We rent robotic milling cells to mould shops, boatyards and stage builders, who work them hard and often crash them.
To renew the fleet we need a floor-standing six-axis industrial robot arm, delivered with its milling spindle and hoses.

1. Volume: 400 arms a year.
2. Payload: 60 kg at the tool flange, spindle included, with its centre of mass 150 mm in front of the flange and 180 mm off the flange's axis. Reach: 2,033 mm from the turning axis to the wrist centre.
3. The arm works all the way round its base, with no dead sector.
4. Speed: at least 90°/s on the three main axes and 200°/s on the three wrist axes.
5. It returns to a taught point within 0.1 mm.
6. Mass: at most 800 kg with spindle and hoses. A site crane lifts it in one piece.
7. It bolts to our floor plates, which have eight M20 threads at the corners of two rectangles, 480 x 340 and 340 x 480 mm. The fixed part, with its sockets, stays within 850 x 950 mm.
8. Tool flange to ISO 9409-1-100-6-M8. The spindle is a 4 kW, 24,000 rpm, liquid-cooled unit for ISO 30 holders, released by air.
9. Supply: 400 V three-phase from our cabinet. Ambient 10 to 55 °C, with dust and splashed water: IP64.
10. A blow at the end of an axis's travel may cost small parts, but not a main body. One fitter must be able to find every axis's zero again on site.
11. Works cost: 30,000 euros at most, without the cabinet.
12. The maker is a machine builder with a milling and turning shop. It can cut gear teeth but not grind them, and it has no bevel-gear generator.

# The design

**What 60 kg at full stretch asks of each axis**

The payload's centre lies 170 + 150 = 320 mm beyond axis 5 and 180 mm aside, so its lever there is √(320² + 180²) = 367 mm. That gives 60 × 9.81 × 0.367 = 216 N m on axis 5, and the same on axis 4 at the worst wrist angle. At full stretch, with the wrist turned so that the payload reaches furthest, it alone puts 60 × 9.81 × (0.833 + 0.367) = 706 N m on axis 3 and 1,207 N m on axis 2. The arm's own weight comes on top and is still an estimate.

| Axis | Needed, N m | Motor × ratio, N m | Rated at the axis, N m | Speed at 3,000 rpm |
|---|---|---|---|---|
| 1 | 2,500 to accelerate (estimate) | 24 × 140.5 = 3,370 | 2,700 | 128°/s |
| 2 | 2,600 (estimate) | 24 × 175 = 4,200 | 3,100 | 103°/s |
| 3 | 1,100 (estimate) | 11 × 140 = 1,540 | 1,250 | 129°/s |
| 4 | 216 + wrist's weight | 4.2 × 70 = 294 | 245 | 257°/s |
| 5 | 216 + wrist's weight | 4.2 × 75 = 315 | 245 | 240°/s |
| 6 | 60 × 9.81 × 0.18 = 106 | 4.2 × 55 = 231 | 165 | 327°/s |

Axes 4 and 5 are the tight ones, with 29 N m left for the wrist's own weight. Axis 2 holds the arm without a counterbalance. Its motor's brake holds 36 × 175 = 6,300 N m.

Six bought cycloidal reducers carry the joints on their own output bearings; axis 5 has a ball bearing on its other side as well. One type of 5.5 kW motor serves axes 1 and 2, and one type of 1.2 kW motor serves axes 4 to 6, which keeps the purchase list short for the cost aim.

**Where the motors, cables and stops go**

| Question | Chosen | Rejected, and why |
|---|---|---|
| Wrist motors | behind the elbow, driving three concentric shafts | In the wrist: three of 3.9 kg at 0.83 m add 95 N m to axis 3, which has about 150 to spare. Their cables would also have to cross axis 4, which turns ±350°. |
| Motor 1 | beside the axis, through a 30 : 86 gear pair | On the axis: it blocks the only way up for sixteen leads and hoses. |
| Stop of axis 1 | a lever that swings aside | A fixed 20 mm lug on a 40 mm pin at 252 mm radius loses 60/252 rad = 14° of the circle. |
| Link arm and forearm | aluminium | Iron is 2.6 times as dense. Each 10 kg of forearm would become 26 and add at least 16 × 9.81 × 0.85 = 133 N m to axis 2. |
| Main bodies | sand castings | Dies: a tool of perhaps 80,000 euros adds 200 euros to each of the first year's 400 pieces, for every aluminium body. |

The reach is 350 mm from axis 1 to axis 2, 850 mm of link arm, and 832.5 mm from axis 3 to the wrist centre.

**Three drives through one forearm**

Each wrist motor drives its shaft by a 15 mm toothed belt on 32 teeth of 5 mm pitch. The pull is 4.2 N m / 25.5 mm = 165 N, and 360 N at the peak, of 450 N allowed. The outer shaft turns the wrist body. The middle one drives axis 5 through a bevel pair. The inner one drives axis 6 through two bevel pairs and three spur gears under an oval cover.

The inner shaft is only 12 mm thick. A bronze bush 170 mm inside the middle shaft steadies it. This should put its first critical speed near 4,100 rpm, against about 3,000 at work; that is an estimate still to be tested.

Without a bevel generator the bevel teeth are straight, milled and superfinished, and shims set their backlash. Without a gear grinder the spur teeth need room for hardening distortion: 0.10 mm per mesh in the wrist and 0.30 mm on axis 1.

**Joints that hold an aluminium arm**

The link arm hangs on 24 M12 screws on a 205 mm circle. At about 55 kN each and a friction of 0.15 they hold 24 × 55 × 0.15 × 0.1025 = 20 kN m, against a peak of 7.8. A head bears on 111 mm², which is about 500 MPa and would sink into cast aluminium. A 4 mm steel ring under the heads spreads it.

Axis 2's pinion floats between two short splines, because motor and reducer sit on separate pilots.

**What gives way in a crash**

On axes 2 and 3 a lug of the link arm presses a polyurethane buffer against a cast abutment, 1.5° past the working range. On axis 1 a steel pin in the base pushes the swinging lever onto a buffer ring. The peak torque of 6,800 N m acts on a lever of 202 mm, so the pin takes 34 kN. At 69.5 mm over the base this bends its 40 mm section to about 375 MPa. A harder blow bends the pin, which is then driven out and renewed.

For zeroing, axes 1 to 5 each have a sprung pin that is pushed into a V notch on the neighbouring link. The tool bracket leaves no room for one on axis 6, so there a knife edge drops into two notches side by side.

**Materials and processes at 400 a year**

| Pieces | Material | Process and what it asks |
|---|---|---|
| Base, column, wrist body, tilt housing | ductile iron | sand cast, milled; draft, and 3 mm stock on machined faces |
| Link arm, forearm, belt housing, gear cover, boxes | aluminium A356 | the same |
| Rear housing, axis 5 cap | aluminium 6061-T6 | turned, drilled |
| Pinions, spur gears, cross shafts | 16MnCr5 | turned, teeth hobbed or milled, case-hardened |
| Drive shafts, bevels with sockets, trunnion, carrier | 42CrMo4 | turned; sockets broached |
| Tool flange, stop pin, lever, buffer posts | 42CrMo4 | turned or milled |
| Pulleys, guide tube, gauge pins | steel C45 | turned |
| Adapter, spindle plate | aluminium 6061-T6 | milled, anodised |
| Brackets, hose post, holders | stainless 304 or S355 | laser-cut, some folded |
| Gaskets | NBR | laser-cut |

**Power, air and coolant**

The leads rise through a tube of 70 mm bore on axis 1. Those for the arm and the spindle then run in two conduits, of 36 and 54 mm, along the link arm and over the elbow. No wire enters the wrist. A spring balancer on a mast holds up the spindle's hose.

Air and coolant enter through four unions in a plate of their own, below the electrical box. A leak there leaves by a hole in the foot.

The motors have resolvers. These are only windings, so no electronics sit behind a hot motor at 55 °C ambient. The converter board has its own box on the column.

**Building and servicing it**

Column and reducer 1 go onto the base, with the output screws driven up through the open foot. Motor 1, reducer 2, the link arm and motor 2 follow. The forearm is built on a bench with its shafts, belts and wrist motors, then hung on the link arm, and motor 3 goes in. Wrist, tilt housing, cables and spindle come last.

Plugged 32 mm windows let a finger lead each belt on and pluck it to check the tension. Oil and grease plugs can be reached from outside.

**Check against the brief**

1. Volume: served by sand casting and machining; no dies.
2. Payload: not shown yet. The 29 N m left on axes 4 and 5 must cover the wrist's weight and what the motors lose above their usual 40 °C rating; both have to be worked out, and larger motors fitted if it doesn't, on axis 5 with a larger reducer, as the present one is itself rated at 245 N m. The arm's own weights and the tilting load on the reducers' bearings are to be tested. Reach: met, 2,032.5 mm, rounded to 2,033.
3. Full circle: met, ±185°.
4. Speed: met, 103°/s on the slowest main axis and 240°/s on the slowest wrist axis.
5. Repeatability: missed when the load reverses, by the sums that follow, and to be tested. Axes 1, 2, 3 and 6 are the weak spots. On axis 6, two spur meshes, two bevel pairs and a spline add up to 2 × 0.10/19.5 + 2 × 0.05/18 + 0.03/5.1 = 0.022 rad. Divided by 55, that is 0.13 mm at the cutter, 336 mm off the axis, when the load reverses. On axis 1 the gear pair loses 0.30/107.5/49 rad, or 0.12 mm at full reach. On axis 2 the pinion's two splines lose (0.10/12.75 + 0.10/17)/175 rad, or 0.13 mm at full reach, when the load reverses. On axis 3 one spline loses 0.10/8.5/140 rad, or 0.11 mm at a cutter 1,320 mm away. The reducers' own play comes on top. The controller therefore brings every axis to a taught point slowly and from the same side, so that the same flanks bear each time; this costs time at each point. Cutting forces that reverse can still shift the cutter within the play. Before release this needs a split, sprung centre gear on axis 1, spur gears matched in pairs on axis 6, and closer splines and pilots on axes 2 and 3, none of them in the model yet, then a test on a milled piece.
6. Mass: met on the estimate, 690 kg. The column has three crane eyes; lifting the whole arm by them is to be tested.
7. Floor plate: met; eight 22 mm holes at 480 x 340 and 340 x 480 mm, and about 670 x 560 mm with sockets, of 850 x 950 allowed.
8. Flange and spindle: met; six M8 and an 8 mm pin on a 100 mm circle, 63 mm bore; 4 kW, 24,000 rpm, liquid-cooled, ISO 30, air release.
9. Supply: met; all six motors and the spindle are 400 V types. IP64 and temperature: to be tested.
10. Crash: the stop pin of axis 1 holds at peak drive torque, with 375 MPa against a yield of about 650 (42CrMo4, quenched and tempered); a full-speed crash on axes 1 to 3 is to be tested. Missed on axis 5, where the wrist's neck meets the tilt housing without a buffer. Before release it needs a polyurethane buffer between the two at each end of the travel; the thickness has to be worked out from the blow, and will cost axis 5 some of its range. The model does not yet have these buffers. Axes 4 and 6 have no hard stop and rely on the controller. An overrun there would tear the hoses: the buyer is still to be asked whether the cabinet has safe limits for both. Zeroing: met, with notches on all six axes.
11. Cost: not costed; quotes for the bought parts and castings, and the shop's hours, have to be added up against the 30,000 euros before release. Shared motors, sand castings, milled bevels and the missing counterbalance serve it.
12. Tooling: met; no piece needs ground teeth or a bevel generator.

One more point is open: with the hose package on, the controller must keep the wrist within less than its bare range. What is left has to be worked out and put to the buyer.

design.py (build123d, millimetres) builds the pieces and their assembly, and ends with product, the parts list, where each made piece names the folder of its shop programs. Its other words: bodies: what moves as one, the first standing still; joins: how the copies of a body hold; joints: a tree, each at 0 in the pose drawn; stops: copies that meet at the end of a range; couples: gears, screws, belts and cables; followers: pushed along until they touch; springs: their two ends; cables: drawn only; order: each copy with the way it comes from, and how far; show: about six seconds of the product at work; stands: false if it is held, hung or bolted down; mounted: what a wall, door or bench holds; pushed: stays until it is moved on; yearly: how many are made in a year; spec: the ratings, loads, sizes and flows of such a product; drives: what moves each axis; tools: tool points with their payload. Part 1 of 5:

FILE: design.py
"""Six-axis industrial arm, 60 kg payload and 2,033 mm reach, with a milling spindle and its hose package."""

import math
from bisect import bisect
from collections import namedtuple
from functools import cache
from itertools import accumulate

from build123d import *


# A set of holes stands on a plane whose normal points out of the metal. kind: "drilled", "tapped", "fine" (a plug's thread), "extra fine" (a union's) or "reamed".
Holes = namedtuple("Holes", "plane points d depth kind", defaults=["drilled"])
# A machined round face, the bores (diameter, depth) that step down from it, and the cord of an O-ring in the mouth of the first.
Seat = namedtuple("Seat", "plane d bores cord", defaults=[(), 0])
# The room under a plane for an O-ring of that bore and cord.
Groove = namedtuple("Groove", "plane d cord")
# A flat that one stroke of a cutter leaves along the plane's x.
Flat = namedtuple("Flat", "plane stroke wide")
# A turned piece: steps (diameter, up to z) outside and inside, both from z = start, and the lead-in on each edge.
Turned = namedtuple("Turned", "start outside inside chamfer", defaults=[(), 0.5])
Teeth = namedtuple("Teeth", "module count")
Key = namedtuple("Key", "width high length sunk")
Motor = namedtuple("Motor", "side length flange pilot circle screw hole shaft shaft_length key plug")
Reducer = namedtuple("Reducer", "output lip core core_length front flange flange_from flange_to body length pilot input bore case_ring output_ring")
Ring = namedtuple("Ring", "screw points")
Bearing = namedtuple("Bearing", "bore outside width")
# An end stop: the radius of its buffers, their size and height over the reducer's seat, and the half angle and length of the lug that meets them.
Stop = namedtuple("Stop", "radius d long high half lug")
# A sheet piece on z = 0: corners counter-clockwise, holes (x, y, d), and a tab folded up along the edge from the last corner to the first.
Sheet = namedtuple("Sheet", "thick outline radius holes tab tab_holes", defaults=[0, ()])

PX, NX, PY, NY, PZ, NZ = (1, 0, 0), (-1, 0, 0), (0, 1, 0), (0, -1, 0), (0, 0, 1), (0, 0, -1)


def facing(normal, x=0, y=0, z=0):
    return Plane((x, y, z), PY if normal[0] else PX, normal)


def polar(radius, angle):
    return radius * math.cos(math.radians(angle)), radius * math.sin(math.radians(angle))


def circle(count, d, phase=0.5):
    return tuple(polar(d / 2, (k + phase) * 360 / count) for k in range(count))


def corners(wide, high):
    return tuple((i * wide / 2, j * high / 2) for i, j in ((1, 1), (-1, 1), (-1, -1), (1, -1)))


def buffer_thread(seat, stop, angle, way):
    """The thread in an abutment's drafted face, for a buffer that the lug meets just past angle, turning that way."""
    out = Vector(polar(1, angle + way * (stop.half + OVERRUN)))
    back = out.rotate(Axis.Z, -90 * way)
    face = Plane(out * stop.radius - back * stop.long + Vector(0, 0, stop.high), out, back + Vector(0, 0, math.tan(math.radians(STOP_DRAFT))))
    return Holes(Plane(seat.plane.location * face.location), ((0, 0),), BUFFER_STUD, BUFFER_STUD_LONG + 3, "tapped")


def holder_threads(gauge, reach, under):
    """The screws of a cartridge's holder, which lies on its pad (under: the pad is on the notch's side)."""
    plane = gauge.offset(-HOLDER_THICK) if under else Plane(gauge.origin, gauge.x_dir, -gauge.z_dir)
    return Holes(plane, ((reach, 0), (reach + HOLDER_PITCH, 0)), 5, 10, "tapped")


# ---- Axes
SHOULDER_OUT, SHOULDER_UP = 350, 815
LINK_LENGTH = 850
ELBOW_DROP = 30  # axis 4 passes under axis 3
FOREARM_LENGTH = 832
FLANGE_OUT = 170
POSE = {1: 0, 2: -77, 3: 87, 4: 50, 5: -30, 6: -50}
RANGE = {1: (-185, 185), 2: (-135, 35), 3: (-120, 158), 4: (-350, 350), 5: (-119, 119), 6: (-350, 350)}
SPEED = {1: 128, 2: 102, 3: 128, 4: 260, 5: 245, 6: 322}
RATIO = {1: 49, 2: 175, 3: 140, 4: 70, 5: 75, 6: 55}  # of each reducer
ZERO_AT = {1: 0, 2: 0, 3: 90, 4: 0, 5: 90}  # where each gauge pin stands over its notch

# ---- Shop sizes
PITCH = {3: 0.5, 4: 0.7, 5: 0.8, 6: 1, 8: 1.25, 10: 1.5, 12: 1.75, 16: 2}
CAP_HEAD = {3: (5.5, 2.5), 4: (7, 3), 5: (8.5, 4), 6: (10, 5), 8: (13, 6), 10: (16, 8), 12: (18, 10), 16: (24, 14)}  # ISO 4762: head, key
CLEAR = {3: 3.4, 4: 4.5, 5: 5.5, 6: 6.6, 8: 9, 10: 11, 12: 13.5, 16: 17.5}
STOCK = 3  # on the machined faces of castings
DRAFT = 2
LEAD_IN = 0.5
EDGE_BREAK = 0.3  # on the cut edges that a hand meets; it is milled or tumbled, and not drawn
DRILL_POINT, JIG_POINT = 140, 118
TAP_RUN_OUT = 3  # pitches
SPLINE_PLAY = 0.03  # flank-centred, and all of it in the socket, which is never quenched
BACKLASH = 0.025  # off each tooth of the bevels, which are shimmed
SPUR_BACKLASH, CENTRE_BACKLASH = 0.05, 0.15
QUILL_BACKLASH = 0.07  # off the splines of axes 2 and 3, which rock in their sockets: motor and reducer may lie 0.2 apart
GASKET_THICK, GASKET_SQUEEZED = 0.5, 0.4
TIGHT, SNUG, FAST, SLIP = 0.01, 0.005, 0.014, 0.02  # seats of bearing rings, of small rings, of outer rings that turn (N6), and of keyed hubs; C3 bearings keep some play in them
GLAND = {1.5: (2, 1.15), 2: (2.7, 1.55), 3: (4, 2.3), 4: (5, 3.1)}  # width and depth of the groove that squeezes each cord by 23%
EASY = 0.08  # on pilot bores that are too large for the boring head

# ---- Bought drives
BIG_MOTOR = Motor(side=180, length=280, flange=18, pilot=180, circle=215, screw=12, hole=13.5, shaft=32, shaft_length=58, key=Key(10, 8, 45, 5), plug=28)
ELBOW_MOTOR = Motor(side=126, length=220, flange=12, pilot=110, circle=145, screw=8, hole=9.5, shaft=24, shaft_length=50, key=Key(8, 7, 40, 4), plug=26)
WRIST_MOTOR = Motor(side=80, length=142, flange=8, pilot=70, circle=90, screw=5, hole=7, shaft=16, shaft_length=45, key=Key(5, 5, 38, 3), plug=18)
REDUCER = {
    1: Reducer(330, 3, 330, 118, 370, 440, 55, 85, 370, 118, 160, 116, 84, Ring(12, circle(20, 410)), Ring(16, circle(12, 270))),
    2: Reducer(240, 3, 240, 112, 270, 325, 18, 42, 270, 120, 140, 60, 0, Ring(12, circle(20, 298)), Ring(12, circle(24, 205))),
    3: Reducer(176, 3, 176, 79, 200, 240, 24, 42, 200, 85, 100, 44, 0, Ring(8, circle(24, 220)), Ring(8, circle(30, 156))),
    4: Reducer(140, 14, 100, 64, 140, 160, 38, 48, 120, 70, 62, 46, 26, Ring(5, circle(16, 150)), Ring(5, tuple(polar(63, a) for a in range(-165, 181, 15) if abs(a) != 60))),
    5: Reducer(104, 14, 86, 49, 106, 132, 45, 53, 90, 57, 56, 30, 0, Ring(5, circle(16, 120)), Ring(5, tuple(polar(47, a) for a in range(-105, 106, 15) if abs(a) != 30))),
    6: Reducer(90, 1, 90, 28, 106, 128, 24, 32, 70, 41, 40, 24, 0, Ring(5, circle(12, 116)), Ring(5, circle(12, 76))),
}
PILOT_HIGH, MOTOR_PILOT = 5, 3
DOWEL_D, DOWEL_LONG = 6, 16
DIAMOND_SHANK = DOWEL_D + 0.02  # r6, pressed into H7
DIAMOND_D, DIAMOND_RHOMBUS = 5.95, (2.6, 3.6)  # a diamond pin bears on two lands 1 wide and lets its hole lie 0.15 nearer or further
OUTPUT_PIN = {4: (63, 60), 5: (47, -30), 6: (38, 180)}  # radius and angle of the pin beside each wrist reducer's pilot
OUTPUT_DOWEL = {axis: (polar(*place),) for axis, place in OUTPUT_PIN.items()}
CENTRE_GEAR_RING = Ring(6, circle(6, 100))
B6000, B6006, B6804, B6905 = Bearing(10, 26, 8), Bearing(30, 55, 13), Bearing(20, 32, 7), Bearing(25, 42, 9)
B6812, B6902, B6908 = Bearing(60, 78, 10), Bearing(15, 28, 7), Bearing(40, 62, 12)
TUBE_SEAL, ELBOW_SEAL, WRIST_SEAL = Bearing(80, 100, 10), Bearing(20, 35, 7), Bearing(32, 47, 7)
MOTOR_SEAL = Bearing(36, 52, 7)  # DIN 3760, in the pilots of motors 1 and 2, whose shafts stand in the reducers' oil
CHEEK_SEAL = Bearing(60, 75, 8)  # DIN 3760, on the trunnion of axis 5, with its lip outward against water and dust
BEVEL_WASHER, MOTOR_WASHER = Bearing(4.3, 16, 1), Bearing(5.3, 10, 1)
STUB_SHIM, HUB_SHIM = Bearing(12, 18, 0.5), Bearing(25, 30, 0.5)  # picked in steps of 0.02 to set the backlash of each bevel pair
BUFFER_STUD, BUFFER_STUD_LONG, BUFFER_RING = 10, 15, Bearing(32.2, 56, 25)
STEADY_BUSH, LOCK_WASHER = Bearing(12, 15, 16), Bearing(6.4, 11, 0.7)
COPPER_RING, BONDED_SEAL = {8: Bearing(8.2, 11.5, 1), 10: Bearing(10.2, 13.5, 1), 14: Bearing(14.2, 18, 1.5)}, {3: Bearing(3.6, 7.5, 1), 6: Bearing(6.7, 11, 1)}
SCREW_PLUG = {8: (8, 12, 4), 10: (8, 14, 5), 14: (12, 19, 6)}  # DIN 908: length, collar, key
EARTH_D, EARTH_BOSS = 4, 11
CIRCLIP = {12: (11.5, 1, 1.1), 40: (37.5, 1.75, 1.85), 42: (44.5, 1.75, 1.85)}  # DIN 471 and 472: groove diameter, thickness, groove width

# ---- End stops of axes 2 and 3: a lug of the link arm presses a buffer squarely onto a cast abutment
SHOULDER_STOP, ELBOW_STOP = Stop(radius=202, d=50, long=60, high=16, half=11, lug=46), Stop(radius=146, d=40, long=40, high=21, half=9, lug=38)
OVERRUN, STOP_DRAFT, ABUTMENT_HIGH, ABUTMENT_THICK = 1.5, 1.5, 41, 50

# ---- Zeroing of axes 1 to 5: a probe on each cartridge pushes its sprung pin into a V notch of the other link
# A gauge is the plane of a cartridge's shoulder, with x along its holder.
GAUGE_OVER, GAUGE_GAP, GAUGE_STROKE, GAUGE_TIP = 20, 2, 4, 0.6
NOTCH_DEEP = GAUGE_STROKE - GAUGE_GAP + GAUGE_TIP / 2
HOLDER_THICK, HOLDER_HALF, HOLDER_PITCH, SHORT_REACH, LONG_REACH, HOLDER_BOSS = 8, 9, 16, 48, 75, 19
CARTRIDGE = Turned(-12, ((10, -3), (8.5, 0), (14, 16)), ((4.1, 1), (8, 16)), 0.3)
GAUGE_PIN_D, GAUGE_POINT, GAUGE_SPRING, E_CLIP = 4, 3, Bearing(5.5, 6.5, 10), Bearing(3.2, 7.3, 0.6)
GAUGE_PIN = Turned(GAUGE_GAP - GAUGE_OVER, ((GAUGE_PIN_D, 14),), chamfer=0.3)
GAUGE_CLIPS = (CARTRIDGE.start - E_CLIP.width, CARTRIDGE.inside[0][1] + GAUGE_SPRING.width)
HOLDER_THREAD = Holes(facing(PZ, z=HOLDER_THICK), ((0, 0),), CARTRIDGE.outside[0][0], HOLDER_THICK + 3, "fine")
HOLDER = {reach: Sheet(HOLDER_THICK, tuple((x + (reach + HOLDER_PITCH) / 2, y) for x, y in corners(reach + HOLDER_PITCH + 2 * HOLDER_HALF, 2 * HOLDER_HALF)), 8,
                       ((reach, 0, CLEAR[5]), (reach + HOLDER_PITCH, 0, CLEAR[5]))) for reach in (SHORT_REACH, LONG_REACH)}

# ---- Base
BASE_HIGH = 330
FOOT_SIDE, FOOT_HIGH, FOOT_ROUND = 560, 38, 3
BASE_CONE = ((0, 20), (500, 20), (464, 60), (400, 200), (364, 290), (360, BASE_HIGH + STOCK), (0, BASE_HIGH + STOCK))
BASE_ROOM = ((0, -60), (414, -60), (420, -STOCK), (412, 56), (350, 196), (312, 282), (72, 282), (72, BASE_HIGH + STOCK), (68, BASE_HIGH + 40), (0, BASE_HIGH + 40))
BASE_BACK = -286
BASE_TOP = Seat(facing(PZ, z=BASE_HIGH), 366, ((REDUCER[1].pilot + EASY, 6), (78, 50)))
BASE_GROOVE = Groove(BASE_TOP.plane, 200, 3)
BASE_DRAIN = Holes(facing(PY, 0, 178, 306), ((0, 0),), 14, 15, "fine")
DRAIN_FLAT = (BASE_DRAIN.plane, -50, -30, 50, 14)
BASE_GALLERY, BASE_SUMP = Holes(BASE_DRAIN.plane, ((0, 0),), 12, 116), Holes(BASE_TOP.plane.offset(-BASE_TOP.bores[0][1]), ((0, 68),), 10, 18)
BASE_HOLES = Holes(BASE_TOP.plane, REDUCER[1].output_ring.points, CLEAR[16], 50)
BASE_HEADS, BASE_HEAD_SPOT = BASE_HOLES._replace(plane=facing(NZ, z=BASE_HIGH - 46)), 26  # driven through the open foot
ANCHOR_HOLES = Holes(facing(PZ, z=FOOT_HIGH - 2), corners(480, 340) + corners(340, 480), 22, FOOT_HIGH)
ANCHOR_SPOT = 42
LOCATING_HOLES = Holes(facing(NZ), ((255, -100), (255, 100)), 16, 24, "reamed")
BASE_TOOLING = Holes(facing(NZ, z=-STOCK), corners(160, 520), 6.6, 50)  # they hold the casting on the mill
BASE_TOOLING_HEADS = BASE_TOOLING._replace(d=14, depth=9)
STOP_PIN_OUT, STOP_PIN_CORE = 252, 33
STOP_PIN_SEAT = Seat(facing(PZ, -STOP_PIN_OUT, 0, BASE_HIGH), 62, ((40, 70),))
STOP_PIN = Turned(-70, ((40.05, 0), (40, 80)), chamfer=1)  # it holds the drive's peak; a crash at full speed bends it, and it is then renewed
NOTCH_OUT = 196  # of the face in which axis 1 has its notch
BASE_GAUGE = Plane((NOTCH_OUT + GAUGE_OVER, 0, BASE_HIGH + 20), NZ, PX)
BASE_HOLDER = holder_threads(BASE_GAUGE, SHORT_REACH, True)
HOLDER_FLAT = (BASE_HOLDER.plane, 16, -30, 76, 30)
# The notch is in the lug of a block that two screws of reducer 1 hold under its flange
NOTCH_BLOCK_TOP, NOTCH_BLOCK_THICK, NOTCH_BLOCK_HIGH = BASE_HIGH + REDUCER[1].flange_from, 10, 46
NOTCH_BLOCK_BACK, NOTCH_BLOCK_FOOT, NOTCH_LUG_WIDE, NOTCH_BLOCK_CORNER = REDUCER[1].front / 2 + 1, (30, 88), 30, 2
NOTCH_BLOCK_HOLES = Holes(facing(NZ, z=NOTCH_BLOCK_TOP - NOTCH_BLOCK_THICK), tuple(REDUCER[1].case_ring.points[k] for k in (0, -1)), CLEAR[12], NOTCH_BLOCK_THICK)
BASE_NOTCH = (BASE_GAUGE.offset(-GAUGE_OVER), 12)
GUIDE_TUBE = Turned(-30, ((78.09, 0), (TUBE_SEAL.bore, 196)), ((70, 196),), 0.8)
BOX_WIDE, BOX_HIGH, BOX_DEEP, BOX_WALL, BOX_FLOOR, BOX_WAY = 180, 140, 70, 9, 8, 72  # junction box
BOX_FIXING, BOX_EARTH, BOX_LID = corners(110, 80), (-62, -14), corners(160, 120)
LID_THICK, ENTRY_R, INNER_R = 6, 24, 11
BASE_PAD, BASE_PAD_TOP, BASE_PAD_ROUND = facing(NX, BASE_BACK, 0, 160), 240, 6  # the milled pad runs out on a cast round
BASE_BOX_THREADS = Holes(BASE_PAD, (*BOX_FIXING, BOX_EARTH), 6, 13, "tapped")
# Air and coolant enter by a bulkhead of their own under the box, and a leak leaves through the foot
BULKHEAD, BULKHEAD_WINDOW = facing(NX, BASE_BACK, 0, 56), (120, 32)
BULKHEAD_THREADS = Holes(BULKHEAD, corners(150, 36), 6, 13, "tapped")
UNION_AT = tuple((y, 0) for y in (-45, -15, 15, 45))  # seal air, release air, coolant in and out
UNION_THREAD, UNION_THREAD_LONG, UNION_FLATS, UNION_NUT, UNION_HOSE, UNION_GRIP = 16, 18, 19, 5, 8, 18  # push-in bulkhead union for 8 mm hose, M16 x 1
UNION = Turned(-24, ((14, -UNION_THREAD_LONG), (UNION_THREAD, 0), (14, UNION_GRIP)))
UNION_PLATE = Sheet(3, corners(170, 56), 6, (*((x, y, CLEAR[6]) for x, y in BULKHEAD_THREADS.points), *((x, y, UNION_THREAD + 0.5) for x, y in UNION_AT)))
BASE_WEEP = Holes(facing(NX, BASE_BACK, 0, 9), ((0, 0),), 12, 84)

# ---- Rotating column
COLUMN_FOOT = BASE_HIGH + REDUCER[1].flange_to
COLUMN_FLOOR = 508
JOINT_FACE = -180  # y of the link arm's two joint faces
CASE_FACE = JOINT_FACE + REDUCER[2].flange_to
PINION_TEETH, CENTRE_TEETH = Teeth(2.5, 30), Teeth(2.5, 86)
MOTOR_1_OUT = PINION_TEETH.module * (PINION_TEETH.count + CENTRE_TEETH.count) / 2
# Rows: height, back, front, the two sides, fullness
COLUMN_ROWS = ((470, -205, 215, -208, 208, 2), (520, -195, 290, -203, 203, 2.1), (580, -120, 385, -182, 182, 2.5), (650, -30, 470, -152, 152, 3.2),
               (730, 45, 522, -134, 134, 4), (815, 100, 538, -130, 130, 4.5), (890, 135, 524, -130, 130, 4.5), (950, 168, 488, -127, 127, 4.2),
               (992, 202, 446, -118, 118, 3.8), (1018, 238, 406, -101, 101, 3.4), (1030, 262, 380, -85, 85, 3.2))
COLUMN_ROOM = ((COLUMN_FLOOR + STOCK + 6, -172, 262, -187, 187, 2.1), (580, -96, 358, -166, 166, 2.5), (650, -8, 450, -136, 136, 3.2), (730, 65, 470, -118, 118, 4),
               (815, 136, 470, -115, 115, 4.5), (890, 166, 446, -115, 115, 4.5), (950, 190, 420, -111, 111, 4.2), (990, 222, 408, -101, 101, 3.8), (1016, 266, 372, -72, 72, 3.2))
WELL_FRONT, WELL_WIDE, WELL_HIGH = 120, 250, 385  # the opening in which motor 1 stands
COLUMN_SEAT = Seat(facing(NZ, z=COLUMN_FOOT), 470, ((REDUCER[1].body + EASY, 37),), 3)
COLUMN_THREADS = Holes(COLUMN_SEAT.plane, REDUCER[1].case_ring.points, 12, 23, "tapped")
MOTOR_1_SEAT = Seat(facing(PZ, -MOTOR_1_OUT, 0, COLUMN_FLOOR), 246, ((BIG_MOTOR.pilot + EASY, 4), (86, 58)))
MOTOR_1_THREADS = Holes(MOTOR_1_SEAT.plane, circle(4, BIG_MOTOR.circle), 12, 15, "tapped")
TUBE_SEAT = Seat(facing(PZ, z=COLUMN_FLOOR), 120, ((TUBE_SEAL.outside, TUBE_SEAL.width), (84, 28)))
POST_FLAT, PLUG_SPOT = Flat(facing(PZ, 0, -70, COLUMN_FLOOR), 52, 63), 18  # toward the well's front wall the floor stays as cast
POST_THREADS = Holes(TUBE_SEAT.plane, ((-25, -64), (25, -64)), 8, 14, "tapped")
SHOULDER_SEAT = Seat(facing(NY, SHOULDER_OUT, CASE_FACE, SHOULDER_UP), 352, ((REDUCER[2].body + EASY, 80),), 3)
SHOULDER_THREADS = Holes(SHOULDER_SEAT.plane, REDUCER[2].case_ring.points, 12, 24, "tapped")
MOTOR_2_FACE = 30
MOTOR_2_SEAT = Seat(facing(PY, SHOULDER_OUT, MOTOR_2_FACE, SHOULDER_UP), 246, ((BIG_MOTOR.pilot + EASY, 4),))
MOTOR_2_THREADS = MOTOR_1_THREADS._replace(plane=MOTOR_2_SEAT.plane)
MOTOR_GROOVES = tuple(Groove(seat.plane.offset(-MOTOR_PILOT), 100, 4) for seat in (MOTOR_1_SEAT, MOTOR_2_SEAT))
COLUMN_BOX_SEAT = Seat(facing(PY, 170, 205, 600), 244, ((BOX_WAY, 20),))
COLUMN_BOX_THREADS = BASE_BOX_THREADS._replace(plane=COLUMN_BOX_SEAT.plane)
SHOULDER_BUFFERS = (buffer_thread(SHOULDER_SEAT, SHOULDER_STOP, -RANGE[2][0], 1), buffer_thread(SHOULDER_SEAT, SHOULDER_STOP, -RANGE[2][1], -1))
# The base's pin swings the trailing stop aside, and just past the range presses it onto a buffer ring on a steel post right behind it
TRAIL_OUT, TRAIL_FINGER, TRAIL_BEARS, TRAIL_WIDE, TRAIL_THICK, TRAIL_SWING, TRAIL_PIN = 360, 126, 102, 20, 25, 30, 16
LEDGE_OUT, LEDGE_D = 280, 256
TRAIL_THREAD = Holes(facing(NZ, TRAIL_OUT, 0, COLUMN_FOOT), ((0, 0),), 12, 21, "tapped")
TRAIL_BUFFER_AT = Vector(-TRAIL_BEARS, -(TRAIL_WIDE + BUFFER_RING.outside) / 2).rotate(Axis.Z, TRAIL_SWING)
POST_SEATS = tuple(Seat(facing(NZ, TRAIL_OUT + TRAIL_BUFFER_AT.X, side * TRAIL_BUFFER_AT.Y, COLUMN_FOOT), 0, ((32, 34),)) for side in (-1, 1))
BUFFER_POST = Turned(-34, ((32.05, BUFFER_RING.width), (44, BUFFER_RING.width + 5)), chamfer=1)
COLUMN_EYES = Holes(facing(NY, y=-17), ((-258, 455.5), (345, 496.5), (186, 1003.5)), 22, 36)  # for the crane
COLUMN_LUGS, LUG_OUT = ((-90, 446), (90, 446), (40, 528)), 242  # they hold it on the mill
COLUMN_TOOLING = Holes(facing(PZ, z=468), tuple(p for wide in (166, 194) for high in (446, 470) for p in corners(wide, high)), 6.6, 46)
COLUMN_PLUGS = (Holes(TUBE_SEAT.plane, ((0, 76),), 10, 28, "fine"), Holes(MOTOR_2_SEAT.plane, ((0, 108), (0, -108)), 10, 30, "fine"))
COLUMN_GAUGE = Plane((SHOULDER_OUT + SHOULDER_STOP.radius, JOINT_FACE + SHOULDER_STOP.lug + GAUGE_OVER, SHOULDER_UP), Vector(NZ).rotate(Axis.Y, 20), PY)
COLUMN_HOLDER = holder_threads(COLUMN_GAUGE, SHORT_REACH, False)

# ---- Link arm: x runs from axis 2 to axis 3
LINK_ROOT_R, LINK_HEAD_R = 175, 112
LINK_WAIST = ((182, 126), (280, 105), (392, 92), (505, 86), (620, 89), (740, 99))  # x, half width
LINK_PARTING, LINK_GATE = -199, -173.5  # the gate is milled off flat
# Layers: y at axis 2, y at axis 3, and how far the outline is drawn in at the ends and at the waist
LINK_OUTER = ((LINK_PARTING, LINK_PARTING, 0, 0), (-240, -220, 2, 5), (-272, -234, 6, 16), (-292, -243, 12, 28))
LINK_INNER = ((LINK_PARTING, LINK_PARTING, 0, 0), (-190, -190, 2, 4), (-183, -183, 8, 14))
LINK_ROOM = ((164, -108, 108, -268, -204, 6), (280, -82, 82, -262, -200, 5), (392, -70, 70, -255, -197, 5), (505, -64, 64, -249, -197, 5), (620, -67, 67, -242, -197, 5), (735, -76, 76, -236, -197, 5))
ROOT_SEAT = Seat(facing(PY, 0, JOINT_FACE), 256, ((REDUCER[2].pilot + EASY, 6),), 2)
HEAD_SEAT = Seat(facing(PY, LINK_LENGTH, JOINT_FACE), 196, ((REDUCER[3].pilot, 6),), 2)
ROOT_HOLES = Holes(facing(NY, 0, JOINT_FACE - 28), REDUCER[2].output_ring.points, CLEAR[12], 28)
HEAD_HOLES = Holes(facing(NY, LINK_LENGTH, JOINT_FACE - 20), REDUCER[3].output_ring.points, CLEAR[8], 20)
ROOT_TRACK, HEAD_TRACK = (180, 230), (134, 174)  # the machined rings under the screw heads
PRESSURE_RING = 4  # steel, so that the heads don't sink into the casting
LUGS = ((facing(PY, 0, JOINT_FACE + SHOULDER_STOP.lug), SHOULDER_STOP), (Plane((LINK_LENGTH, JOINT_FACE + ELBOW_STOP.lug, 0), NX, PY), ELBOW_STOP))
LINK_NOTCHES = tuple((plane.shift_origin(plane.from_local_coords((stop.radius, 0))), stop.d + 12) for plane, stop in LUGS)
ROOT_POCKET, HEAD_POCKET = 276, 182
CORE_PLUG_SEATS = tuple(Seat(facing(PY, x, JOINT_FACE - 5), 70, ((62, 15),)) for x in (290, 600))
POCKET_RIB = (facing(NY, LINK_LENGTH + 4, HEAD_HOLES.plane.origin.Y, 55), 4, 14)  # a short rib on the floor of the elbow's pocket
LINK_EARTH = Holes(ROOT_HOLES.plane.offset(6), ((0, 0),), 6, 13, "tapped")
LINK_EYE, LINK_EYE_D, LINK_NIB_AT, LINK_NIB_D = Holes(facing(NY, 224, LINK_PARTING - 10, 134), ((0, 0),), 14, 20), 40, LINK_LENGTH + 115, 34
LINK_TOOLING = (Holes(facing(NY, y=-298), corners(120, 286), 9, 118), Holes(facing(NY, 752, -252), ((0, -70), (0, 70)), 6.6, 72))  # to hold it on the mill
CLAMP_SCREWS = ((0, -33), (0, 33))
CLAMP_THREADS = tuple(Holes(facing(NY, x, y), CLAMP_SCREWS, 6, 12, "tapped") for x, y in ((205, -283), (660, -257)))

# ---- Forearm: x runs along axis 4 from under the elbow
FOREARM_BACK, FOREARM_MOUTH = -64, 604
# Rows: x, underside, top, near side, far side, fullness
FOREARM_ROWS = ((-80, -108, 104, -90, 112, 5), (-20, -104, 128, -96, 111, 4.2), (45, -98, 134, -98, 106, 3.5), (115, -93, 112, -95, 96, 2.9), (185, -88, 92, -88, 88, 2.4),
                (260, -84, 84, -84, 84, 2.1), *((x, -82, 82, -82, 82, 2) for x in (335, 405, 470, 530, 590)))
FOREARM_ROOM = ((-44, -84, 100, -72, 86, 3), (45, -84, 116, -74, 86, 3), (115, -80, 98, -74, 82, 2.8), (185, -76, 79, -73, 76, 2.4), (260, -72, 72, -71, 72, 2.1),
                *((x, -70, 70, -70, 70, 2) for x in (335, 400, 460, 515, 570)))
MOTOR_3_FACE = 136
ELBOW_BARREL = ((0, CASE_FACE - STOCK), (244, CASE_FACE - STOCK), (252, 0), (244, 60), (214, 100), (180, MOTOR_3_FACE + STOCK), (0, MOTOR_3_FACE + STOCK))
ELBOW_ROOM = ((108, 128), (84, 180))  # radius and length of each step of the room in the barrel
ELBOW_WEB = -80  # y of the back of the reducer's chamber
ELBOW_SEAT = Seat(facing(NY, 0, CASE_FACE, ELBOW_DROP), 250, ((REDUCER[3].body + EASY, 45), (ELBOW_SEAL.outside, 45 + ELBOW_SEAL.width), (26, 68)), 2)
ELBOW_THREADS = Holes(ELBOW_SEAT.plane, REDUCER[3].case_ring.points, 8, 19, "tapped")
# Reducer 3 is filled and vented at the top of its chamber and drained at the bottom
ELBOW_PORTS, ELBOW_GALLERY = tuple(Holes(facing((0, 0, side), 0, -92, ELBOW_DROP + side * 120), ((0, 0),), 10, 10, "fine") for side in (1, -1)), 44
ELBOW_BUFFERS = (buffer_thread(ELBOW_SEAT, ELBOW_STOP, RANGE[3][1] - 180, 1), buffer_thread(ELBOW_SEAT, ELBOW_STOP, RANGE[3][0] + 180, -1))
ELBOW_GAUGE = Plane((0, JOINT_FACE + ELBOW_STOP.lug + GAUGE_OVER, ELBOW_DROP - ELBOW_STOP.radius), Vector(NX).rotate(Axis.Y, 21), PY)
ELBOW_HOLDER = holder_threads(ELBOW_GAUGE, SHORT_REACH, False)
MOUTH_GAUGE = Plane((FOREARM_MOUTH + 68, REDUCER[4].output / 2 + GAUGE_OVER, 0), NX, PY)
MOUTH_HOLDER = holder_threads(MOUTH_GAUGE, LONG_REACH, True)
MOTOR_3_SEAT = Seat(facing(PY, 0, MOTOR_3_FACE, ELBOW_DROP), 200, ((ELBOW_MOTOR.pilot + EASY, 5),))
MOTOR_3_THREADS = Holes(MOTOR_3_SEAT.plane, circle(4, ELBOW_MOTOR.circle), 8, 15, "tapped")
FOREARM_EARTH = Holes(MOTOR_3_SEAT.plane, ((0, -76),), 6, 13, "tapped")
MOUTH_SEAT = Seat(facing(PX, FOREARM_MOUTH), 176, ((134, 26),))
MOUTH_THREADS = Holes(MOUTH_SEAT.plane, REDUCER[4].case_ring.points, 5, 13, "tapped")
BACK_SEAT = Seat(facing(NX, FOREARM_BACK), 0, ((B6006.outside - TIGHT, B6006.width), (48, 22)))
BACK_EAR, BACK_EAR_THICK, BACK_EAR_HIGH = facing(PY, FOREARM_BACK + 6, MOTOR_3_FACE - 1, -54), 24, 120  # it carries the back face out past the pocket of belt 4
BACK_THREADS = Holes(BACK_SEAT.plane, ((-64, -56), (-64, 56), (40, -78), (122, 2), (122, 104), (40, 98)), 6, 14, "tapped")
BACK_DOWELS = Holes(BACK_SEAT.plane, ((-64, -8), (96, -8)), DOWEL_D, DOWEL_LONG / 2, "reamed")
FACET, FACET_SIZE = Plane(Pos(200, -75, -40) * Rot(X=30) * Rot(Z=3.5) * facing(NY).location), (260, 140)  # the flat that runs out along the lower near side
KEEL_AT, KEEL_R = (28, -52), 86  # the lug under the elbow
KEEL_HOLE = Holes(facing(NY, 40, -12, -120), ((0, 0),), 11, 24)
DECK = 158  # top of the bosses for a supplementary load
DECK_THREADS = Holes(facing(PZ, z=DECK), ((-30, 0), (105, 0)), 8, 16, "tapped")
SADDLE_THREADS = tuple(Holes(facing(PZ, x, 0, z), ((-half, 0), (half, 0)), 6, 13, "tapped") for x, z, half in ((256, 92, 33), (178, 104, 24)))
SADDLE_SPOTS = (18, 32)  # the wider seats clear the harness clamp of the end stop

# ---- Belt drives behind the elbow
BELT_PITCH, BELT_WIDE, PULLEY_TEETH = 5, 15, 32  # HTD 5M, which pulls 165 N at rated torque and 360 N at the peak
BELT_TEETH = {4: 75, 5: 55, 6: 55}
BELT_SPAN = {k: (n - PULLEY_TEETH) * BELT_PITCH / 2 for k, n in BELT_TEETH.items()}
BELT_ANGLE = {4: -30, 5: -103, 6: 103}  # from +y toward +z
PULLEY_D, PULLEY_RIM, RIM_THICK, PULLEY_LONG, PULLEY_FACE, GROOVE_WIDE, GROOVE_DEEP = 49.8, 54, 1.5, 22, 16.5, 3.2, 2.2
BELT_MIDDLE = PULLEY_LONG - PULLEY_FACE / 2  # from the nose of a shaft's pulley
PULLEY_AT = {k: FOREARM_BACK - (k - 4) * PULLEY_LONG for k in BELT_TEETH}
WRIST_MOTOR_FACE = {4: -98, 5: -142, 6: -142}  # motor 4 ends a finger short of the plugs of motor 5, and draws back past their sockets
WRIST_MOTOR_AT = {k: polar(BELT_SPAN[k], BELT_ANGLE[k]) for k in BELT_TEETH}
TENSION_SHIFT = 2.5  # the pilots have this much room: a motor shifts 1 inward to take its belt, and up to 1 outward to tension it
WRIST_MOTOR_SEATS = {k: Seat(facing(NX, WRIST_MOTOR_FACE[k], *at), 0, ((WRIST_MOTOR.pilot + TENSION_SHIFT, 4),)) for k, at in WRIST_MOTOR_AT.items()}
WRIST_MOTOR_THREADS = {k: Holes(s.plane, circle(4, WRIST_MOTOR.circle), 5, 12, "tapped") for k, s in WRIST_MOTOR_SEATS.items()}
SHAFT_ROOM = Holes(facing(NX, FOREARM_BACK, *WRIST_MOTOR_AT[4]), ((0, 0),), 25, 13)  # for the end of motor 4's shaft
RETAINER_THREADS = Holes(BACK_SEAT.plane, tuple(polar(B6006.outside / 2 + 6, -a) for a in BELT_ANGLE.values()), 4, 11, "tapped")  # their washers hold the shafts' bearing in
BELT_FLANGE, BELT_OUTLINE, BELT_CORNER = 8, ((-74, -101), (50, -101), (58, -40), (MOTOR_3_FACE, -12), (MOTOR_3_FACE, 115), (-74, 101)), 12
BELT_POCKET = {4: 61, 5: 60.5, 6: 60}
BELT_HUMP = (72, 96, 34)  # width, height and corner of the swelling that carries the far wall round the shafts' pulleys
WINDOW_D = 32  # a finger leads each belt onto its motor's pulley through a window, and plucks it there to measure the tension
BELT_WINDOWS = {k: Seat(plane, WINDOW_D + 6, ((WINDOW_D, 26),)) for k, plane in {4: facing(NX, WRIST_MOTOR_FACE[4], 59, 7), 5: facing(NY, -100, -53, -38), 6: facing(NY, -115, -53, 38)}.items()}
BELT_JOINT = facing(PX, FOREARM_BACK - GASKET_SQUEEZED)
BELT_HOUSING_LANDS = ((BELT_JOINT, -80, -120, 140, 110), (facing(NX, WRIST_MOTOR_FACE[6]), -60, -105, 40, 105), (WRIST_MOTOR_SEATS[4].plane, -53, -86, 46, 46))
BELT_HOUSING_HOLES = Holes(BACK_SEAT.plane.offset(BELT_FLANGE), BACK_THREADS.points, CLEAR[6], BELT_FLANGE)
BELT_HOUSING_DOWELS = Holes(BELT_JOINT, tuple((y, -z) for y, z in BACK_DOWELS.points), DOWEL_D + SLIP, 12, "reamed")

# ---- Wrist body and tilt housing: the origin is the wrist centre, y is axis 5
WRIST_BACK, WRIST_FLANGE, FORK_HALF, HEAD_HALF = -166, 12, 41, 39
NECK = ((0, WRIST_BACK - STOCK), (140, WRIST_BACK - STOCK), (140, -152), (104, -151), (90, -146), (84, -132), (76, -84), (75, 0), (50, 30), (50, 43), (0, 43))
WRIST_HEAD = ((0, -HEAD_HALF - STOCK), (76, -HEAD_HALF - STOCK), (80, -20), (80, 24), (110, 25), (110, HEAD_HALF + STOCK), (0, HEAD_HALF + STOCK))
NECK_SEAT = Seat(facing(NX, WRIST_BACK), 150, ((B6908.outside - TIGHT, 94), (58, 99)), 2)
NECK_ROOM = ((0, -210), (55, -210), (55, -70), (62, -67), (62, -22), (57, -17), (34, -14), (34, 75), (0, 75))  # as cast, it clears the drive bevel by 3.7
NECK_WEB, NECK_WEB_THICK = ((-153, -38), (-153, -56), (-148, -56), (-124, -38)), 8
NECK_HOLES = Holes(NECK_SEAT.plane, REDUCER[4].output_ring.points, CLEAR[5], WRIST_FLANGE)
NECK_DOWEL = Holes(NECK_SEAT.plane, tuple((x, -y) for x, y in OUTPUT_DOWEL[4]), DOWEL_D, WRIST_FLANGE + 1, "reamed")
DISC_SEAT = Seat(facing(PY, y=HEAD_HALF), 118, ((REDUCER[5].pilot, 21),), 2)
DISC_HOLES = Holes(DISC_SEAT.plane, REDUCER[5].output_ring.points, CLEAR[5], WRIST_FLANGE)
DISC_DOWEL = Holes(DISC_SEAT.plane, tuple((x, -y) for x, y in OUTPUT_DOWEL[5]), DOWEL_D, WRIST_FLANGE + 1, "reamed")
SPIGOT_D = 40
TRUNNION_SEAT = Seat(facing(NY, y=-HEAD_HALF), 86, ((SPIGOT_D, 29),), 1.5)
CARRIER_SCREWS = circle(4, 52)
TRUNNION_THREADS = Holes(TRUNNION_SEAT.plane, CARRIER_SCREWS, 4, 9, "tapped")
NOSE_SEAT = Seat(facing(PX, 40), 53, ((B6905.outside - TIGHT, 16), (SPIGOT_D - 0.5, 30)))
NOSE_GROOVE = 7  # depth of the circlip groove's far flank
NECK_SIDE, CHEEK_GAUGE_R = 38, 78
WRIST_NOTCHES = ((facing(PY, WRIST_BACK + WRIST_FLANGE / 2, REDUCER[4].output / 2), WRIST_FLANGE + 8), (facing(PY, -CHEEK_GAUGE_R, NECK_SIDE), 10))
BACK_FACE_HIGH, NECK_TRACK, DISC_TRACK, DISC_CUTTER, DISC_SWEEP = 5, 114, 84, 40, 110  # the machined backs of the two screw flanges
CHEEK_R, COVER_FACE, COVER_HIGH = 66, -66, 27
COVER_R, COVER_END_R, COVER_LONG = 58, 45, 76
SPUR_TEETH = Teeth(1.5, 26)
SPUR_STEP = SPUR_TEETH.module * SPUR_TEETH.count
TOOL_FLANGE_D, TOOL_FLANGE_THICK = 125, 16
TILT_NOSE = FLANGE_OUT - TOOL_FLANGE_THICK - REDUCER[6].flange_to
BRIDGE_ROWS = ((8, -52, 52, -58, 79, 5), (40, -54, 54, -59, 77, 4), (70, -59, 59, -60, 70, 2.9), (98, -63, 63, -62, 65, 2.2), (TILT_NOSE - 8, -63, 63, -63, 63, 2))
CHEEK_SEAT = Seat(facing(PY, y=HEAD_HALF + REDUCER[5].flange_from), 142, ((REDUCER[5].front + EASY, 44),))
CHEEK_THREADS = Holes(CHEEK_SEAT.plane, REDUCER[5].case_ring.points, 5, 14, "tapped")
SUPPORT_SEAT = Seat(facing(NY, y=COVER_FACE), 0, ((B6812.outside, 15), (CHEEK_SEAL.outside, 26)))  # the outer ring floats, for reducer 5 locates the axis
CARRIER_SEAT = Seat(facing(NY, 2 * SPUR_STEP, COVER_FACE), 0, ((66, 10), (SPIGOT_D, 58)))
CARRIER_THREADS = Holes(CARRIER_SEAT.plane.offset(-10), CARRIER_SCREWS, 4, 8, "tapped")
TILT_SEAT = Seat(facing(PX, TILT_NOSE), 140, ((REDUCER[6].body, 11), (44, 36)), 2)
TILT_THREADS = Holes(TILT_SEAT.plane, REDUCER[6].case_ring.points, 5, 10, "tapped")
COVER_SCREWS = tuple((x, side * z) for x, z in ((-45, 18), (0, 48), (54, 39), (104, 27)) for side in (1, -1))
COVER_THREADS = Holes(SUPPORT_SEAT.plane, COVER_SCREWS, 5, 11, "tapped")
COVER_DOWELS = Holes(SUPPORT_SEAT.plane, ((28, 45), (28, -45)), 4, 7, "reamed")
DRIVER_HOLES = Holes(SUPPORT_SEAT.plane, (polar(47, 75), polar(47, -75)), 9, 26)  # under the gasket; the housing swings one over each screw of reducer 5
CHEEK_GAUGE = facing(PY, 0, NECK_SIDE + GAUGE_OVER, -CHEEK_GAUGE_R)
CHEEK_GAUGE_THREAD = HOLDER_THREAD._replace(plane=CHEEK_GAUGE, depth=14)
# The tool bracket leaves no room for a cartridge on axis 6. A finger reaches over the reducer's flange, between two of its screws, and ends level with the tool flange's rim:
# a knife edge drops into the notches of both at zero
FINGER_FOOT, FINGER_TOP, FINGER_WIDE, FINGER_END, FINGER_NOSE, FINGER_ROUND = 62, 71, 12, FLANGE_OUT - TOOL_FLANGE_THICK - 0.5, 9, 3.5
FINGER = ((92, FINGER_FOOT), (120, FINGER_FOOT), (120, 66), (132, 66), (132, 56), (FINGER_END, 56), (FINGER_END, TOOL_FLANGE_D / 2), (FINGER_END - FINGER_NOSE - 2.5, TOOL_FLANGE_D / 2),
          (135, FINGER_TOP), (92, FINGER_TOP))
FINGER_FLAT = Flat(facing(PY, 114, FINGER_FOOT), 36, 16)
FINGER_THREADS = Holes(facing(PY, y=FINGER_FOOT), ((98, 0), (114, 0)), 4, 9, "tapped")
FINGER_HOLES = Holes(facing(PY, y=FINGER_TOP), FINGER_THREADS.points, CLEAR[4], FINGER_TOP - FINGER_FOOT)
FINGER_NOTCH = (facing(PY, FINGER_END - FINGER_NOSE / 2 + 2, TOOL_FLANGE_D / 2), FINGER_NOSE)


def port(plane):
    return Holes(plane, ((0, 0),), 8, 10, "fine")


def gallery(port, deep):
    return port._replace(d=7, depth=deep, kind="drilled")


# Each gear unit of the wrist has two ports: grease goes in at one, and air and spent grease leave by the other
PORT_SPOT, REAR_SPOT = 13, 18
REAR_PORTS = tuple(port(facing((0, side, 0), 0, side * 78, FOREARM_MOUTH + 7)) for side in (1, -1))
HEAD_PORT, CAP_PORT = port(facing(NZ, -8, -2, -36)), port(facing(PZ, z=106))
TILT_PORTS = (port(facing(PY, 76, 66)), port(facing(NZ, 98, 0, -60)))
REAR_GALLERY, HEAD_GALLERY, TILT_GALLERY = 20, 22, 50
CHANNEL_D, CHANNEL_LONG, CHANNEL_DEEP = 25, 20, 3  # past the spigot of reducer 4
MOUTH_PORT, MOUTH_GALLERY = port(facing(NZ, FOREARM_MOUTH - 27, -12, -79)), 18  # it lets out grease that has passed the wrist seal

COVER_JOINT = facing(PY, y=COVER_FACE - GASKET_SQUEEZED)
COVER_ROOMS = ((0, 79), (SPUR_STEP, 48), (2 * SPUR_STEP, 62))  # x and diameter, round the spur gears and the carriers' screws
COVER_LAYERS = ((-STOCK, 0), (14, 1), (22, 3.5), (COVER_HIGH, 8))  # height, and how far the outline is drawn in
COVER_HOLES = Holes(SUPPORT_SEAT.plane.offset(21), COVER_SCREWS, CLEAR[5], 21)
COVER_PINS = COVER_DOWELS._replace(plane=COVER_JOINT, d=4.02)
COVER_PLUG = Holes(SUPPORT_SEAT.plane.offset(COVER_HIGH - 2), ((-20, -13),), 10, 10, "fine")  # for the grease of the spur gears
IDLER_SEAT = Seat(facing(PY, SPUR_STEP, COVER_FACE - 10), 26, ((12, 12),))

# ---- Shafts and gears
OUTER_SPLINE, MIDDLE_SPLINE, INNER_SPLINE, SHOULDER_SPLINE, ELBOW_SPLINE = Teeth(0.8, 37), Teeth(0.8, 25), Teeth(0.6, 17), Teeth(2, 17), Teeth(1, 17)
HUB_SPLINE = Teeth(1.5, 17)
SMALL_BEVEL, LARGE_BEVEL = Teeth(2, 18), Teeth(2, 26)
BEVEL_FACE, BEVEL_ADDENDUM, BEVEL_DEDENDUM, BEVEL_BACK = 7, 1.8, 2.3, 3


def tip(teeth):
    return teeth.module * (teeth.count + 2)


def minor(teeth):
    """The hole that an inner spline is broached from."""
    return round(teeth.module * (teeth.count - 2) + 0.2, 1)


CENTRE_GEAR_AT = 454
CENTRE_GEAR = Turned(0, ((tip(CENTRE_TEETH), 24),), ((REDUCER[1].input, 2), (REDUCER[1].bore, 24)))
CENTRE_GEAR_HOLES = Holes(facing(PZ, z=16), CENTRE_GEAR_RING.points, CLEAR[6], 14)
PINION = Turned(4, ((56, 28), (tip(PINION_TEETH), 56)), ((BIG_MOTOR.shaft, 56),))  # z from the motor's flange
# Axis 2: the pinion floats between two short splines, in the motor's hub and in the reducer, as in a gear coupling
SHOULDER_HUB = Turned(4, ((56, 76),), ((BIG_MOTOR.shaft, 64), (minor(HUB_SPLINE), 76)))
SHOULDER_PINION = Turned(BIG_MOTOR.shaft_length + 0.5, ((20, 65), (tip(HUB_SPLINE), 75), (20, 115), (tip(SHOULDER_SPLINE), 125.5)))  # 0.5 of end play each way
# Axis 3: the pinion is a slender quill with no bearing of its own, which bends to the reducer's centre under 70 N for each 0.1
ELBOW_PINION = Turned(4, ((44, 64), (ELBOW_SEAL.bore, 230), (14.4, 246), (tip(ELBOW_SPLINE), 265)), ((ELBOW_MOTOR.shaft, 56), (0, 265)))
PINION_SCREW_AT, SOCKET_DEEP = 18, 36
SHAFT = {4: Turned(-78.5, ((B6006.bore - SLIP, PULLEY_AT[4]), (B6006.bore + TIGHT, -51), (33, 580), (WRIST_SEAL.bore, 595), (27.4, 606), (tip(OUTER_SPLINE), 628)), ((24, 628),), 0.3),  # z is the forearm's x
         5: Turned(-99.5, ((B6804.bore - SLIP, PULLEY_AT[5]), (B6804.bore + TIGHT, -79), (22, 657), (17.8, 668), (tip(MIDDLE_SPLINE), 690)), ((14, 690),), 0.3),
         6: Turned(-130, ((B6000.bore - SLIP, PULLEY_AT[6]), (B6000.bore + SNUG, -100), (12, 838), (8.6, 848), (tip(INNER_SPLINE), 865)), (), 0.3)}
SHAFT_SPLINE = {4: OUTER_SPLINE, 5: MIDDLE_SPLINE, 6: INNER_SPLINE}
# A bush is pressed onto the shoulder of a reamed seat in the middle shaft, and lifts the inner shaft's first critical speed to 4100 rpm
STEADY_DEEP = 170
STEADY_SEAT = Seat(facing(PZ, z=SHAFT[5].outside[-1][1]), 0, ((STEADY_BUSH.outside + 0.5, STEADY_DEEP - STEADY_BUSH.width), (STEADY_BUSH.outside, STEADY_DEEP), (STEADY_BUSH.outside - 0.5, STEADY_DEEP + 1)))
TUBE_KEY, LONG_KEY, SPUR_KEY = Key(3, 3, 12, 1.8), Key(3, 3, 20, 1.8), Key(4, 4, 10, 2.5)  # the tubes' walls take no deeper key
PULLEY_KEY = {4: TUBE_KEY, 5: TUBE_KEY, 6: LONG_KEY}
PULLEY_KEY_AT = {k: PULLEY_AT[k] - 1 - key.length / 2 for k, key in PULLEY_KEY.items()}
PULLEY_SCREW_AT, HUB_SCREW_AT, SPUR_KEY_AT, MOTOR_SHOULDER = 9.5, 3.5, -72, 4


def pulley(bore, hub, long=PULLEY_LONG, bearing=None):
    inside = ((bore, long - bearing.width), (bearing.outside - FAST, long)) if bearing else ((bore, long),)
    return Turned(0, ((hub, long - PULLEY_FACE - RIM_THICK), (PULLEY_RIM, long - PULLEY_FACE), (PULLEY_D, long)), inside)


PULLEY = {4: pulley(B6006.bore, 37, bearing=B6804), 5: pulley(B6804.bore, 23.8, bearing=B6000), 6: pulley(B6000.bore, 15)}
# The hub of each motor's pulley stops on the shoulder of its shaft
MOTOR_PULLEY = {k: pulley(WRIST_MOTOR.shaft, 28, x - PULLEY_LONG + PULLEY_FACE - WRIST_MOTOR_FACE[k] - MOTOR_SHOULDER) for k, x in PULLEY_AT.items()}
# Bevel gears: z = 0 is the apex; the steps are those of the shank behind the head
DRIVE_BEVEL = Turned(-165, ((B6908.bore + TIGHT, -147), (39, -86), (B6908.bore + TIGHT, -72), (44, -29)), ((minor(MIDDLE_SPLINE), -141), (24, 0)))
TILT_BEVEL = Turned(-34, ((28, -29),), ((minor(INNER_SPLINE), 0),), 0.3)
HUB_BEVEL = Turned(-34, ((B6905.bore + TIGHT, HUB_SHIM.width - 24), (28.5, -21)), ((minor(INNER_SPLINE), 0),), 0.3)
CROSS_SHAFT = Turned(-81, ((12 - SLIP, -66), (B6902.bore + SNUG, -29), (18.5, -21)), (), 0.3)
DRIVE_BEVEL_CLIP, CROSS_SHAFT_CLIP = -161, -78  # the flank that each circlip bears on
NECK_BEARINGS, CROSS_BEARINGS = (-84, -161), (-36, -66)
SPACER_SLEEVE = Turned(-148.8, ((61.9, -84),), ((56, -84),))
TRUNNION = Turned(COVER_FACE, ((64, -62), (B6812.bore + TIGHT, -HEAD_HALF), (SPIGOT_D - 0.03, -29)), ((B6902.outside - SNUG, -59), (24.5, -36), (B6902.outside - SNUG, -29)))
CARRIER = TRUNNION._replace(outside=((62, -56), (SPIGOT_D - 0.03, -29)))
TRUNNION_HOLES = Holes(facing(NZ, z=COVER_FACE + 3.5), CARRIER_SCREWS, CLEAR[4], 23.5)  # the heads are sunk, for the idler passes over them

CARRIER_HOLES = Holes(facing(NZ, z=COVER_FACE), CARRIER_SCREWS, CLEAR[4], 10)
SPUR_GEAR = Turned(-78, ((tip(SPUR_TEETH), -67), (18.5, -66)), ((12, -66),), 0.3)
IDLER = Turned(-78, ((tip(SPUR_TEETH), -67),), ((24.5, -76), (B6902.outside - FAST, -67)), 0.3)
IDLER_PIN = Turned(-87, ((12.035, -76), (B6902.bore + SNUG, -69), (18.5, -67)))
REAR_GROOVE, CAP_GROOVE = Groove(facing(PZ, z=618), REDUCER[4].body, 2), Groove(facing(NZ, z=92), REDUCER[5].body, 2)
RECESS_WIDE, RECESS_DEEP = GLAND[2]
REAR_HOUSING = Turned(584, ((133.88, FOREARM_MOUTH), (REDUCER[4].flange, 618)),
                      ((38, 586), (WRIST_SEAL.outside, 593), (REAR_GROOVE.d, 618 - RECESS_DEEP), (REAR_GROOVE.d + 2 * RECESS_WIDE, 618)), 0.8)
REAR_HOUSING_HOLES = Holes(REAR_GROOVE.plane, REDUCER[4].case_ring.points, CLEAR[5], 14)
CAP = Turned(92, ((REDUCER[5].flange, 97), (108, 106)), ((CAP_GROOVE.d + 2 * RECESS_WIDE, 92 + RECESS_DEEP), (CAP_GROOVE.d, 98), (0, 106)), 1.5)
CAP_HOLES = Holes(CAP_GROOVE.plane, REDUCER[5].case_ring.points, CLEAR[5], 5)
CAP_TRACK, CAP_RING = (CAP.outside[1][0], CAP.outside[0][0]), 2  # a steel ring spreads the screws' 10 kN over the aluminium
# ISO 9409-1-100-6-M8
TOOL_FLANGE = Turned(-TOOL_FLANGE_THICK, ((TOOL_FLANGE_D, 0),), ((REDUCER[6].pilot, -6), (63, 0)))
FLANGE_THREADS = Holes(Plane.XY, circle(6, 100), 8, TOOL_FLANGE_THICK + 3, "tapped")
FLANGE_PIN = Holes(Plane.XY, ((50, 0),), 8, 9, "reamed")
FLANGE_HOLES = Holes(facing(PZ, z=-6), REDUCER[6].output_ring.points, CLEAR[5], 10)
FLANGE_DOWEL = Holes(Plane.XY, OUTPUT_DOWEL[6], DOWEL_D, TOOL_FLANGE_THICK + 1, "reamed")
FLANGE_NOTCH = (Plane((TOOL_FLANGE_D / 2, 0, -TOOL_FLANGE_THICK / 2), PZ, PX), TOOL_FLANGE_THICK + 8)

# ---- Spindle and hose package: x runs out from the tool flange
CENTRING_DISC = Turned(-5, ((62.96, 0), (125, 8), (62.96, 13)), ((40, 13),))
CENTRING_HOLES = Holes(facing(PZ, z=8), FLANGE_THREADS.points, CLEAR[8], 8)
CENTRING_PIN = Holes(facing(PZ, z=8), FLANGE_PIN.points, 8.2, 8)
TOOL_HALF = 68
ADAPTER_BOX, SPINDLE_PLATE_BOX = ((8, -TOOL_HALF, -82), (88, TOOL_HALF, 110)), ((88, -TOOL_HALF, -100), (132, TOOL_HALF, 56))
BLOCK_CORNER = 5
ADAPTER_SEAT = Seat(facing(NX, 8), 0, ((63, 70),))
ADAPTER_HOLES = Holes(facing(PX, 28), FLANGE_THREADS.points, CLEAR[8], 20)
ADAPTER_PIN = Holes(ADAPTER_SEAT.plane, FLANGE_PIN.points, 8, 9, "reamed")
ADAPTER_THREADS = Holes(facing(PX, 88, 0, -15), corners(116, 106), 8, 18, "tapped")
BRACKET_THREADS = Holes(facing(NY, y=-TOOL_HALF), ((17, 52), (17, 96)), 6, 12, "tapped")
PLATE_HOLES = Holes(facing(PX, 122, 0, -15), ADAPTER_THREADS.points, CLEAR[8], 34)
SPINDLE_HOLES = Holes(facing(NX, 98, 0, -20), corners(60, 100), CLEAR[8], 34)
ADAPTER_DOWELS = Holes(facing(PX, ADAPTER_BOX[1][0], 0, -15), ((58, 15), (-58, 15)), DOWEL_D, DOWEL_LONG / 2 + 1, "reamed")
PLATE_DOWELS = (ADAPTER_DOWELS._replace(plane=facing(NX, *ADAPTER_DOWELS.plane.origin), points=tuple((y, -z) for y, z in ADAPTER_DOWELS.points)),
                ADAPTER_DOWELS._replace(plane=facing(PX, SPINDLE_PLATE_BOX[1][0], 0, -20), points=((0, 60), (0, -60))))
ADAPTER_STUDS, PLATE_STUD = (Holes(facing(NY, y=4 - TOOL_HALF), points, 6, 14, "tapped") for points in (((52, 44), (56, -52)), ((112, -34),)))  # screws in spare fixing points
SPINDLE_OUT, SPINDLE_SIDE, SPINDLE_TOP, SPINDLE_FOOT, SPINDLE_NOSE, CUTTER_TIP = 184, 104, 78, -106, -146, -336
CUTTER_D, COLLET_THREAD, COLLET_NUT_D = 12, 32, 42  # ER 25, DIN 6499
HOSE_D, HARNESS_D = 54, 36
CLAMP_THICK, CLAMP_WALL, CLAMP_SLEEVE = 25, 12.5, 8
# Conduit clamps: the bores (diameter, height over the foot), and the grip of their two screws
HOSE_UP, HARNESS_UP, BUNDLE_UP = 42, 29, 87
LINK_CLAMP, HOSE_CLAMP = (((HARNESS_D + 1, 24), (HOSE_D + 1, 75)), 80), (((HOSE_D + 1, HOSE_UP),), 49)
HARNESS_CLAMP, BUNDLE_CLAMP = (((HARNESS_D + 1, HARNESS_UP),), 34), (((BOX_WAY, BUNDLE_UP),), 94)
BRACKET_LEAN, BRACKET_CLAMPS, BRACKET_CLAMP_OUT = 13, (15, 41), 56
BRACKET_FOLD = tuple((30 - k * polar(56, BRACKET_LEAN)[1], 194 + k * polar(56, BRACKET_LEAN)[0]) for k in (0, 1))
TOOL_BRACKET = Sheet(6, (BRACKET_FOLD[0], (31.5, 187), (-14, 176), (-18, -4), (27, -4), (27, 114), (58, 114), (58, 256), BRACKET_FOLD[1]), 3,
                     (*((x, z, CLEAR[6]) for x, z in BRACKET_THREADS.points), *((x, z, 6) for x in (-5, 7) for z in (10, 32, 74, 120, 140, 160)), *((40, z, 6.5) for z in range(126, 176, 14))),
                     98, tuple((along, BRACKET_CLAMP_OUT + side, 5) for along in BRACKET_CLAMPS for side in (-33, 33)))
POST_HALF, POST_CLAMPS = 50, ((285, 33), (315, 24), (177, 41.5))  # height, half the distance of the screws
HOSE_POST = Sheet(6, ((POST_HALF, -78), (POST_HALF, -53), (-POST_HALF, -53), (-POST_HALF, -78)), 4, tuple((x, y, CLEAR[8]) for x, y in POST_THREADS.points), 328,
                  tuple((POST_HALF + side * half, high, 5) for high, half in POST_CLAMPS for side in (-1, 1)))
DECK_PLATE = Sheet(6, ((-78, -21), (-78, -14), (135, -14), (135, 44), (-138, 44), (-138, -21)), 3, tuple((x, y, CLEAR[8]) for x, y in DECK_THREADS.points), 42, ((19, 28, 5), (41, 28, 5)))
COLLAR_AT, COLLAR_WAY, COLLAR_D, CORD_STOP = (480, 190, 142), (0.3, -0.4, 0.87), 78, (338, 80, 222)  # the balancer holds the hose by a collar
REEL_AT, REEL_D, REEL_WIDE, REEL_LUG = (160, 279), 88, 40, 68
MAST = Sheet(10, ((-134, 170), (-89, 170), (-44, 334), (180, 334), (180, 360), (-72, 372)), 8, ((-119, DECK + 28, CLEAR[6]), (-97, DECK + 28, CLEAR[6]), (REEL_AT[0], REEL_AT[1] + REEL_LUG, CLEAR[8])))

# ---- Boxes and board
BOX_SEAT = Seat(facing(NZ), 0, ((BOX_WAY, BOX_FLOOR + 3),))
BOX_CORNER, FOAM_CORD, FOAM_WIDE, FOAM_DEEP = 34, 3, 4, 2.1  # the lid's seal runs inside its screws
BOX_HOLES = Holes(facing(PZ, z=BOX_FLOOR), BOX_FIXING, CLEAR[6], BOX_FLOOR)
BOX_EARTH_HOLE = Holes(facing(PZ, z=EARTH_BOSS), (BOX_EARTH,), CLEAR[6], EARTH_BOSS)
BOX_THREADS = Holes(facing(PZ, z=BOX_DEEP), BOX_LID, 5, 12, "tapped")
BOARD_WIDE, BOARD_HIGH, BOARD_THICK, STANDOFF_HIGH = 136, 96, 1.6, 10
BOARD_HOLES, BOARD_HOLE_D = corners(BOARD_WIDE - 10, BOARD_HIGH - 10), 3.2
BOARD_PLUGS = ((-52, 0), *((x, y) for y in (41, -41) for x in (-34, 0, 34)))  # the data cable, then the six resolvers
